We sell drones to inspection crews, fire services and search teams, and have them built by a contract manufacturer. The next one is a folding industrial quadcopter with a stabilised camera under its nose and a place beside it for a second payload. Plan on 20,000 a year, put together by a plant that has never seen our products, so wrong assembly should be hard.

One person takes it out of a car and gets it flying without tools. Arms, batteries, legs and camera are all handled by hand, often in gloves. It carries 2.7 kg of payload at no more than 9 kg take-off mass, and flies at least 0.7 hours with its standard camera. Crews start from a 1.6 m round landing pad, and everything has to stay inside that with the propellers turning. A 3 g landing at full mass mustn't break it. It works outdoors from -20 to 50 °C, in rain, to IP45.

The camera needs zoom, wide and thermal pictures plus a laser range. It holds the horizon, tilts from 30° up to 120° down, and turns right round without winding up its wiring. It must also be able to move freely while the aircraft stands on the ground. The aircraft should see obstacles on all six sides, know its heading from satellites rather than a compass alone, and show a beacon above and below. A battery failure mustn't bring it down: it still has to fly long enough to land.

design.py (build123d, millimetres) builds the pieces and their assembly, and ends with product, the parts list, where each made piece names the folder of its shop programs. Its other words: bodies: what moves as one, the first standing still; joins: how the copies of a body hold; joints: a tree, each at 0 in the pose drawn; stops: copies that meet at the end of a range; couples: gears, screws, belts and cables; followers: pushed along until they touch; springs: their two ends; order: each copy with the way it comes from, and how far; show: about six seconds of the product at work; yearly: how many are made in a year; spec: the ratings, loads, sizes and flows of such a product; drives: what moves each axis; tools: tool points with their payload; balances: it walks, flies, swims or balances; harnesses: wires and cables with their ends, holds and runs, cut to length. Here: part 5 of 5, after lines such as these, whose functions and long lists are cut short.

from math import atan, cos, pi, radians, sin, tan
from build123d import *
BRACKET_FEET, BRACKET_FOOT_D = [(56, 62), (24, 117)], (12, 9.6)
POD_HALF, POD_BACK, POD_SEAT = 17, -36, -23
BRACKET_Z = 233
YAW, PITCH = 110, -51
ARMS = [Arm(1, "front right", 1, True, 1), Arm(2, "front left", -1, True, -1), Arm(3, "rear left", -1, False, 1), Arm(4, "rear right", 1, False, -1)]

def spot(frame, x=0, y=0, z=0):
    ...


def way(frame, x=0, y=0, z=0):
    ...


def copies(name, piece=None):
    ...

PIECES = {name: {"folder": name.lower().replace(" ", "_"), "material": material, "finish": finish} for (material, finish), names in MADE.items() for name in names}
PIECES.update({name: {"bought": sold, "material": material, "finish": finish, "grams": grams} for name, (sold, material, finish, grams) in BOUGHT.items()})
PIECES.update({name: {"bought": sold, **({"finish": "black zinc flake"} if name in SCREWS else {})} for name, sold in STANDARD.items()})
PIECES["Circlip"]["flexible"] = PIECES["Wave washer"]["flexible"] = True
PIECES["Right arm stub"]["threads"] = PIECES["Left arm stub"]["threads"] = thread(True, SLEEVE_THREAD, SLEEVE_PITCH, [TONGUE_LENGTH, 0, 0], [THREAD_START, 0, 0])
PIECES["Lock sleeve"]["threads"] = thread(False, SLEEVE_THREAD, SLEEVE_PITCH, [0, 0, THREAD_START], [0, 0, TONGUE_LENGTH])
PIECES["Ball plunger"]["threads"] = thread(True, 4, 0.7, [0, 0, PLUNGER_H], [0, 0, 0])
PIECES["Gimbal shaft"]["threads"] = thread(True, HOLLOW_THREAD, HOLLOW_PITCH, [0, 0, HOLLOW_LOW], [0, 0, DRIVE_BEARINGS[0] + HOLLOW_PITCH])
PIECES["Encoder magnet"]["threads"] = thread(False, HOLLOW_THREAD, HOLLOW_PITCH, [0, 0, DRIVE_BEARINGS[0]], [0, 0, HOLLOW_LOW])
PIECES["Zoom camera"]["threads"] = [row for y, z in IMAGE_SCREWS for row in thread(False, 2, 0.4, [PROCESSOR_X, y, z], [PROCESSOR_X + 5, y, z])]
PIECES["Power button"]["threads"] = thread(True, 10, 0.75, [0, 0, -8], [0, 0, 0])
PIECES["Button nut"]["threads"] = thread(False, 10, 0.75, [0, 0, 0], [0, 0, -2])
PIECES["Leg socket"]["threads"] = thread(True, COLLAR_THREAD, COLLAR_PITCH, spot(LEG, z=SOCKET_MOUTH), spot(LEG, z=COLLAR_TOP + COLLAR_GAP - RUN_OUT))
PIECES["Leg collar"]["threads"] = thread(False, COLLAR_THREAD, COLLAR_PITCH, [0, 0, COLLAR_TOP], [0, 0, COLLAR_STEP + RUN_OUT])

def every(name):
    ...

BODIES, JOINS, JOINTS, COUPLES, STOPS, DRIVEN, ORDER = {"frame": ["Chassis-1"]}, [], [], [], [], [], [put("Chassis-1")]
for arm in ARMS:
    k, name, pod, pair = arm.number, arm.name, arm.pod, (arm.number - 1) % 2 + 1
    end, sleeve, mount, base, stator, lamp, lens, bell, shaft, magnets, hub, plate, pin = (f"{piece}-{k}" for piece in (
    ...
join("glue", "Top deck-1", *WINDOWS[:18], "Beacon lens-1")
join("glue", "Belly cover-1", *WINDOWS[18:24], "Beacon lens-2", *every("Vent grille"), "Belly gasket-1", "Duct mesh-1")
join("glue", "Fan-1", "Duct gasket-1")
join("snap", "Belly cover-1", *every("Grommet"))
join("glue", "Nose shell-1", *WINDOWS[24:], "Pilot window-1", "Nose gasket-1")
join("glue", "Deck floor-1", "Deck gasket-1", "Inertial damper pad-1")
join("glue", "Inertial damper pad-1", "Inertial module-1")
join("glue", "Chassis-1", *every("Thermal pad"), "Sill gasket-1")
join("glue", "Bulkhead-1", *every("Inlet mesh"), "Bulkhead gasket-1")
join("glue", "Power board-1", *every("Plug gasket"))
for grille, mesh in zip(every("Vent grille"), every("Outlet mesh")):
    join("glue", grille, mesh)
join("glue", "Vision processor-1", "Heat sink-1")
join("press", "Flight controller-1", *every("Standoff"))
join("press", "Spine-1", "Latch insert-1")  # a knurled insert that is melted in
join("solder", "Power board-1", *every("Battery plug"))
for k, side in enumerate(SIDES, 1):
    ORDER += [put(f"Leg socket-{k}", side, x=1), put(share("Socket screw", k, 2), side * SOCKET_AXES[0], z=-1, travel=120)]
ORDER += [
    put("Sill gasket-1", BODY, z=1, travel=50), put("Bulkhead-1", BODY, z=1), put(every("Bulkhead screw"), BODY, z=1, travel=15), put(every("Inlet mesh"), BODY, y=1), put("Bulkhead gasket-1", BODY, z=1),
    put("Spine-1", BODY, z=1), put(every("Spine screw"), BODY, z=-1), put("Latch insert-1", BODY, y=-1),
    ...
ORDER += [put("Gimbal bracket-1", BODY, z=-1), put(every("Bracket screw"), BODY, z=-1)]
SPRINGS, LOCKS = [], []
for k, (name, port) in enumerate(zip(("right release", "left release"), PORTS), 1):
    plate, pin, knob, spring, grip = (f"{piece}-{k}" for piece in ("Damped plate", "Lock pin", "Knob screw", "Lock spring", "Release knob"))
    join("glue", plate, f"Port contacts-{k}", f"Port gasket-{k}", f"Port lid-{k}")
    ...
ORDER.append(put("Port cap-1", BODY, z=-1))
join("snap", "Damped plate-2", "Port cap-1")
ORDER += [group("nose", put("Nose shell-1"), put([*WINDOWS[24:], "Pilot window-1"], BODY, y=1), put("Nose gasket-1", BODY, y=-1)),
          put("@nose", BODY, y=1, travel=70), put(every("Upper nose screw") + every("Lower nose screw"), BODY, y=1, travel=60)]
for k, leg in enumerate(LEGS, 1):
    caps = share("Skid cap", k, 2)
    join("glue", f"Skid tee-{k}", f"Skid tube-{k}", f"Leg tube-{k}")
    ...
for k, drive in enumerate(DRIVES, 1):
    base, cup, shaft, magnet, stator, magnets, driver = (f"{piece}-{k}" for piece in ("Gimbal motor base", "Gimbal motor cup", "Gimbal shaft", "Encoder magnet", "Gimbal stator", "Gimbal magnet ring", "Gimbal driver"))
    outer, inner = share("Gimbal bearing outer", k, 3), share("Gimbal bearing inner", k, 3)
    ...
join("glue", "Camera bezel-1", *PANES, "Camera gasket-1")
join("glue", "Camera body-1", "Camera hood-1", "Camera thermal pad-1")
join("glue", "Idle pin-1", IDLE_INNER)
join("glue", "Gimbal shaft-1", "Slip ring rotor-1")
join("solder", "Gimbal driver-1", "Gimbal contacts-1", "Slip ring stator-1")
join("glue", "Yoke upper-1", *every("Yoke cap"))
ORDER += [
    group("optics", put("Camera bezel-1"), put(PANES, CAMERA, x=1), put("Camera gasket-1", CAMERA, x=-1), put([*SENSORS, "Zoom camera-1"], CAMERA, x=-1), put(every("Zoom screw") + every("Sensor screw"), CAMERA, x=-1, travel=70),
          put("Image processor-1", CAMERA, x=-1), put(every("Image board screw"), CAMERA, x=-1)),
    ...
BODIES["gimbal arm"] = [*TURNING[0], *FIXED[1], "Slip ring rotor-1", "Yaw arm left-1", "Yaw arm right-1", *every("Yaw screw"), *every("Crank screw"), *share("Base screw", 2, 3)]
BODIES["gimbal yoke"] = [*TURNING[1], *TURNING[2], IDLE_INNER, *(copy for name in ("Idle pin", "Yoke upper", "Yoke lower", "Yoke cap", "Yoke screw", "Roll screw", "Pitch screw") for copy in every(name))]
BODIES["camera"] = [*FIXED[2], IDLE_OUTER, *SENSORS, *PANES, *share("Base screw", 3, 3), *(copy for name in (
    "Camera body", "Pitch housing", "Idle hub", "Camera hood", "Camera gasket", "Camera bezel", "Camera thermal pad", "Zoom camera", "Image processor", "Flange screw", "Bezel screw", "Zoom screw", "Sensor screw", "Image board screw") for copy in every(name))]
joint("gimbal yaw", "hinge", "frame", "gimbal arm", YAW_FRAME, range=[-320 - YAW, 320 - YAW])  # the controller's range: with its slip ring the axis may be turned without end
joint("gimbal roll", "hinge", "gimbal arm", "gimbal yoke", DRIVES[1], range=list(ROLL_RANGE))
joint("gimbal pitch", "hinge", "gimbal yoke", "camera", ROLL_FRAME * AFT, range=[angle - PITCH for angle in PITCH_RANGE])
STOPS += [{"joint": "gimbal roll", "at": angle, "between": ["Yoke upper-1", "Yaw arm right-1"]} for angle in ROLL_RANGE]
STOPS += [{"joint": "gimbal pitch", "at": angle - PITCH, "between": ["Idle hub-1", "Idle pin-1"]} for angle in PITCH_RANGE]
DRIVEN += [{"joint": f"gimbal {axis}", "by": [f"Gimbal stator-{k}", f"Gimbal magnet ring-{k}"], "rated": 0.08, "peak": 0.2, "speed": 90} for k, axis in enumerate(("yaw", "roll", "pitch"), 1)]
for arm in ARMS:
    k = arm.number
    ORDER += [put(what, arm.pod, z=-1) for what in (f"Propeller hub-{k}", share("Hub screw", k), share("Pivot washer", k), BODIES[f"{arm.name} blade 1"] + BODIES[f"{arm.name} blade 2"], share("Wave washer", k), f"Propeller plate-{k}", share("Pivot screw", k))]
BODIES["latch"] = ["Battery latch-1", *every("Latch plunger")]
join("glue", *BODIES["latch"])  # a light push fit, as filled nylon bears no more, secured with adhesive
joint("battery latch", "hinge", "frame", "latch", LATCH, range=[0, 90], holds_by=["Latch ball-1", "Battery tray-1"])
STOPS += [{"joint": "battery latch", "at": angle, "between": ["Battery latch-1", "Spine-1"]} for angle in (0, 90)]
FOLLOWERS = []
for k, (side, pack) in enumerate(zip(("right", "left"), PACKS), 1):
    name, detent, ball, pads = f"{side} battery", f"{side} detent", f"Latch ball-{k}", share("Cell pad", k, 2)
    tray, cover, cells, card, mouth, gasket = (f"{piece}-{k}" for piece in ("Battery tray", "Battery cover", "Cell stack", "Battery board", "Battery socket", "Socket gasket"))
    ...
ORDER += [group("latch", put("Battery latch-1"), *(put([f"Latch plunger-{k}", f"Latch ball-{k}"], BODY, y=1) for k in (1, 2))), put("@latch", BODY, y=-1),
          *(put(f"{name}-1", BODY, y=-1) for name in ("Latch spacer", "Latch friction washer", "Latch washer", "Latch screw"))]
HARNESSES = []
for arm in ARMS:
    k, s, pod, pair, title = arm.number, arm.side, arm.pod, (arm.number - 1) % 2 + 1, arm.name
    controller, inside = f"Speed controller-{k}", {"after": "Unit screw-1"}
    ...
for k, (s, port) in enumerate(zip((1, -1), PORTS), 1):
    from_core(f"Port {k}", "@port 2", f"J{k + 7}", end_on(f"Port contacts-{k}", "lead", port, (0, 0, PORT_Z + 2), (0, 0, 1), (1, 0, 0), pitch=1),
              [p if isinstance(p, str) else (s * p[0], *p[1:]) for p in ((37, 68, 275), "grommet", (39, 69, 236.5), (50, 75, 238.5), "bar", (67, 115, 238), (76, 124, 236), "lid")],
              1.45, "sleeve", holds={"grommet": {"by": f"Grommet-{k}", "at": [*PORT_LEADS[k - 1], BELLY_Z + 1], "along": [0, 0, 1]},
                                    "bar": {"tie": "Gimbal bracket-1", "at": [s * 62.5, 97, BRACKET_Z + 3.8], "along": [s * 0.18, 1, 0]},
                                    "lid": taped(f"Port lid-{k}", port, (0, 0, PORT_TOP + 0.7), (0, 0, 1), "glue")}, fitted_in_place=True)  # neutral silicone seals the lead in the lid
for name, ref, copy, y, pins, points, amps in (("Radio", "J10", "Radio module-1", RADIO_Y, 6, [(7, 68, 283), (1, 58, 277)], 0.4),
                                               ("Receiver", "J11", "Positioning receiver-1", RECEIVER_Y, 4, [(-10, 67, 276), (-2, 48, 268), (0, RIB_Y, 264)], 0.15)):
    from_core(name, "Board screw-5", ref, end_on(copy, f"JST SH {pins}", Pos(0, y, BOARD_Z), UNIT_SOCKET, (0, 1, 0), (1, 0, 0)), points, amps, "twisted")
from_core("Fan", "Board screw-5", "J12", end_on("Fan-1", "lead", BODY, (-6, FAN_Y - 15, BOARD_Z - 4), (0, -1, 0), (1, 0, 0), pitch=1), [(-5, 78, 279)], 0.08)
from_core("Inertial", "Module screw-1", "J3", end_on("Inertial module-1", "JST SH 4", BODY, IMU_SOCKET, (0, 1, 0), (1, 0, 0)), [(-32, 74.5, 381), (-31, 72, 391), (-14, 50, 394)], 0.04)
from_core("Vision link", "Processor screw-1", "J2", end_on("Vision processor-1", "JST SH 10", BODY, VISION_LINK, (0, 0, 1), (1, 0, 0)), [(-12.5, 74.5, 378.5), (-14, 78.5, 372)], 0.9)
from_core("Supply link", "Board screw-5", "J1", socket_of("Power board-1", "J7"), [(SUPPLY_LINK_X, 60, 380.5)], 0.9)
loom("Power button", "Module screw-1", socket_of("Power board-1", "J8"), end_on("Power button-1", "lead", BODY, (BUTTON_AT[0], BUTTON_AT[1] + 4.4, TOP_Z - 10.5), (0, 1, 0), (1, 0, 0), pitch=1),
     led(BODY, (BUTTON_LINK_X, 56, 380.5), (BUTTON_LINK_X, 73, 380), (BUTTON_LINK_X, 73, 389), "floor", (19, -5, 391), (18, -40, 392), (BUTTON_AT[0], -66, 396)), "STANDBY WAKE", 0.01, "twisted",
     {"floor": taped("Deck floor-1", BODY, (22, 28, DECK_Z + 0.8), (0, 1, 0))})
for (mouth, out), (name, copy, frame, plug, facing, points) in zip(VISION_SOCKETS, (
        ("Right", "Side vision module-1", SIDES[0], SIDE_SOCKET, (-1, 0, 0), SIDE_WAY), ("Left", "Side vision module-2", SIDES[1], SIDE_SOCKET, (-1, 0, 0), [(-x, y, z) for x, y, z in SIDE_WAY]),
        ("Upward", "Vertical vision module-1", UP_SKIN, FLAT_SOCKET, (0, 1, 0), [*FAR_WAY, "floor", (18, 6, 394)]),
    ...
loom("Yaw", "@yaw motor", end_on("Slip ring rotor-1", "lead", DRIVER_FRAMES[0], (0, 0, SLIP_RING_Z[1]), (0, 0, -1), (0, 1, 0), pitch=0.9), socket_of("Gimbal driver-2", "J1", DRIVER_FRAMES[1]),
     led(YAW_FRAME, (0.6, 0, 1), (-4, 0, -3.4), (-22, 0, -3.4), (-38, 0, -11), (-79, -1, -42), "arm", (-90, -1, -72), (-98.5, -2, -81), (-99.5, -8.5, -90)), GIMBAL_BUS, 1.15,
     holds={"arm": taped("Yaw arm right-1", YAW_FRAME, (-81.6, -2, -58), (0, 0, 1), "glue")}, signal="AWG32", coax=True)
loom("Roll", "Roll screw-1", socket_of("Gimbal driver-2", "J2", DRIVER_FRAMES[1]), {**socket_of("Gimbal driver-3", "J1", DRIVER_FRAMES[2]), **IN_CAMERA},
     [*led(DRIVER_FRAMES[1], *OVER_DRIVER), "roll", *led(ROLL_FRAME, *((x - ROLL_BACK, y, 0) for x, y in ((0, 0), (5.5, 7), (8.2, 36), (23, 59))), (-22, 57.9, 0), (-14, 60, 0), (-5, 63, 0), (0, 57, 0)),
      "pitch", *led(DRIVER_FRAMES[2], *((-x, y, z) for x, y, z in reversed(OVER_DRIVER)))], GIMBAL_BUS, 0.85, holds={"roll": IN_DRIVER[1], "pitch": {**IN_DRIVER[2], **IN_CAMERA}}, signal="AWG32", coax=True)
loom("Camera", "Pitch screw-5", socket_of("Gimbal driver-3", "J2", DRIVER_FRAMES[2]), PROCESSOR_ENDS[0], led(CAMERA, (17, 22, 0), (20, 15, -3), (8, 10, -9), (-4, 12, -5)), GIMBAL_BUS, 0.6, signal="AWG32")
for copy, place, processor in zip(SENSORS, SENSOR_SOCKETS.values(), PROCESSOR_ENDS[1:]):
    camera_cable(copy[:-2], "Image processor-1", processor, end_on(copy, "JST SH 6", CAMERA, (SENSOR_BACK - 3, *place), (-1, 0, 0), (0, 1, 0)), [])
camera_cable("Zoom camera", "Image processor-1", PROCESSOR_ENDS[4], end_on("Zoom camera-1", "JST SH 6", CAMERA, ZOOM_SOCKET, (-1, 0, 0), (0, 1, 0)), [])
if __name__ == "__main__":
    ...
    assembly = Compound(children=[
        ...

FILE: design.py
        *copies("Module screw"),  # Module screw
        *copies("Latch screw"),  # Latch screw
        *copies("Knob screw"),  # Knob screw
        *copies("Clamp screw"),  # Clamp screw
        *copies("Dish screw"),  # Dish screw
        *copies("Motor screw"),  # Motor screw
        *copies("Hub screw"),  # Hub screw
        *copies("Pivot screw"),  # Pivot screw
        *copies("Yaw screw"),  # Yaw screw
        *copies("Crank screw"),  # Crank screw
        *copies("Roll screw"),  # Roll screw
        *copies("Pitch screw"),  # Pitch screw
        *copies("Yoke screw"),  # Yoke screw
        *copies("Bezel screw"),  # Bezel screw
        *copies("Zoom screw"),  # Zoom screw
        *copies("Sensor screw"),  # Sensor screw
        *copies("Image board screw"),  # Image board screw
        *copies("Base screw"),  # Base screw
        *copies("Flange screw"),  # Flange screw
    ])

SPIN = [{f"{arm.name} rotor": arm.hand * turns * 360 for arm in ARMS} for turns in (4, 8, 12, 16)]
product = {
    "name": "Folding industrial quadcopter drone with gimbal camera",
    "yearly": 20000,
    "pieces": PIECES, "bodies": BODIES, "joins": JOINS, "joints": JOINTS, "couples": COUPLES, "followers": FOLLOWERS, "stops": STOPS, "springs": SPRINGS, "drives": DRIVEN, "order": ORDER, "harnesses": HARNESSES,
    "balances": True,
    "tools": [{"on": "Gimbal bracket-1", "at": [0, BRACKET_FEET[1][1], BRACKET_Z], "payload_kg": 2.7}],
    "show": [{"move": {**SPIN[0], "gimbal yaw": -YAW, "gimbal pitch": -PITCH}, "seconds": 1.5, "steady": True},
             {"move": {**SPIN[1], "gimbal yaw": -2 * YAW, "gimbal pitch": 30 - PITCH, "gimbal roll": 20}, "seconds": 1.5, "steady": True},
             {"move": {**SPIN[2], "gimbal yaw": -3 * YAW, "gimbal pitch": -90 - PITCH, "gimbal roll": -20}, "seconds": 1.5, "steady": True},
             {"move": {**SPIN[3], "gimbal yaw": -360, "gimbal pitch": 0, "gimbal roll": 0}, "seconds": 1.5, "steady": True}],
    # 6300 g with both batteries, and 830 g of gimbal and camera
    "spec": {"grams": 7130, "volts": 52.8, "watts": 750, "ip": 45, "run_hours": 0.7, "use": "outdoor", "celsius": [-20, 50], "rpm": 4700,
             "loads": [*({"on": f"Motor base-{arm.number}", "newtons": 47, "way": way(arm.pod, z=1), "at": spot(arm.pod, z=POD_SEAT)} for arm in ARMS),  # full thrust
                       *({"on": skid, "newtons": 132, "way": [0, 0, 1]} for skid in every("Skid tee"))],  # a landing at 3 g with 9 kg
             "hot": dict.fromkeys(every("Cell stack"), 50)},
}
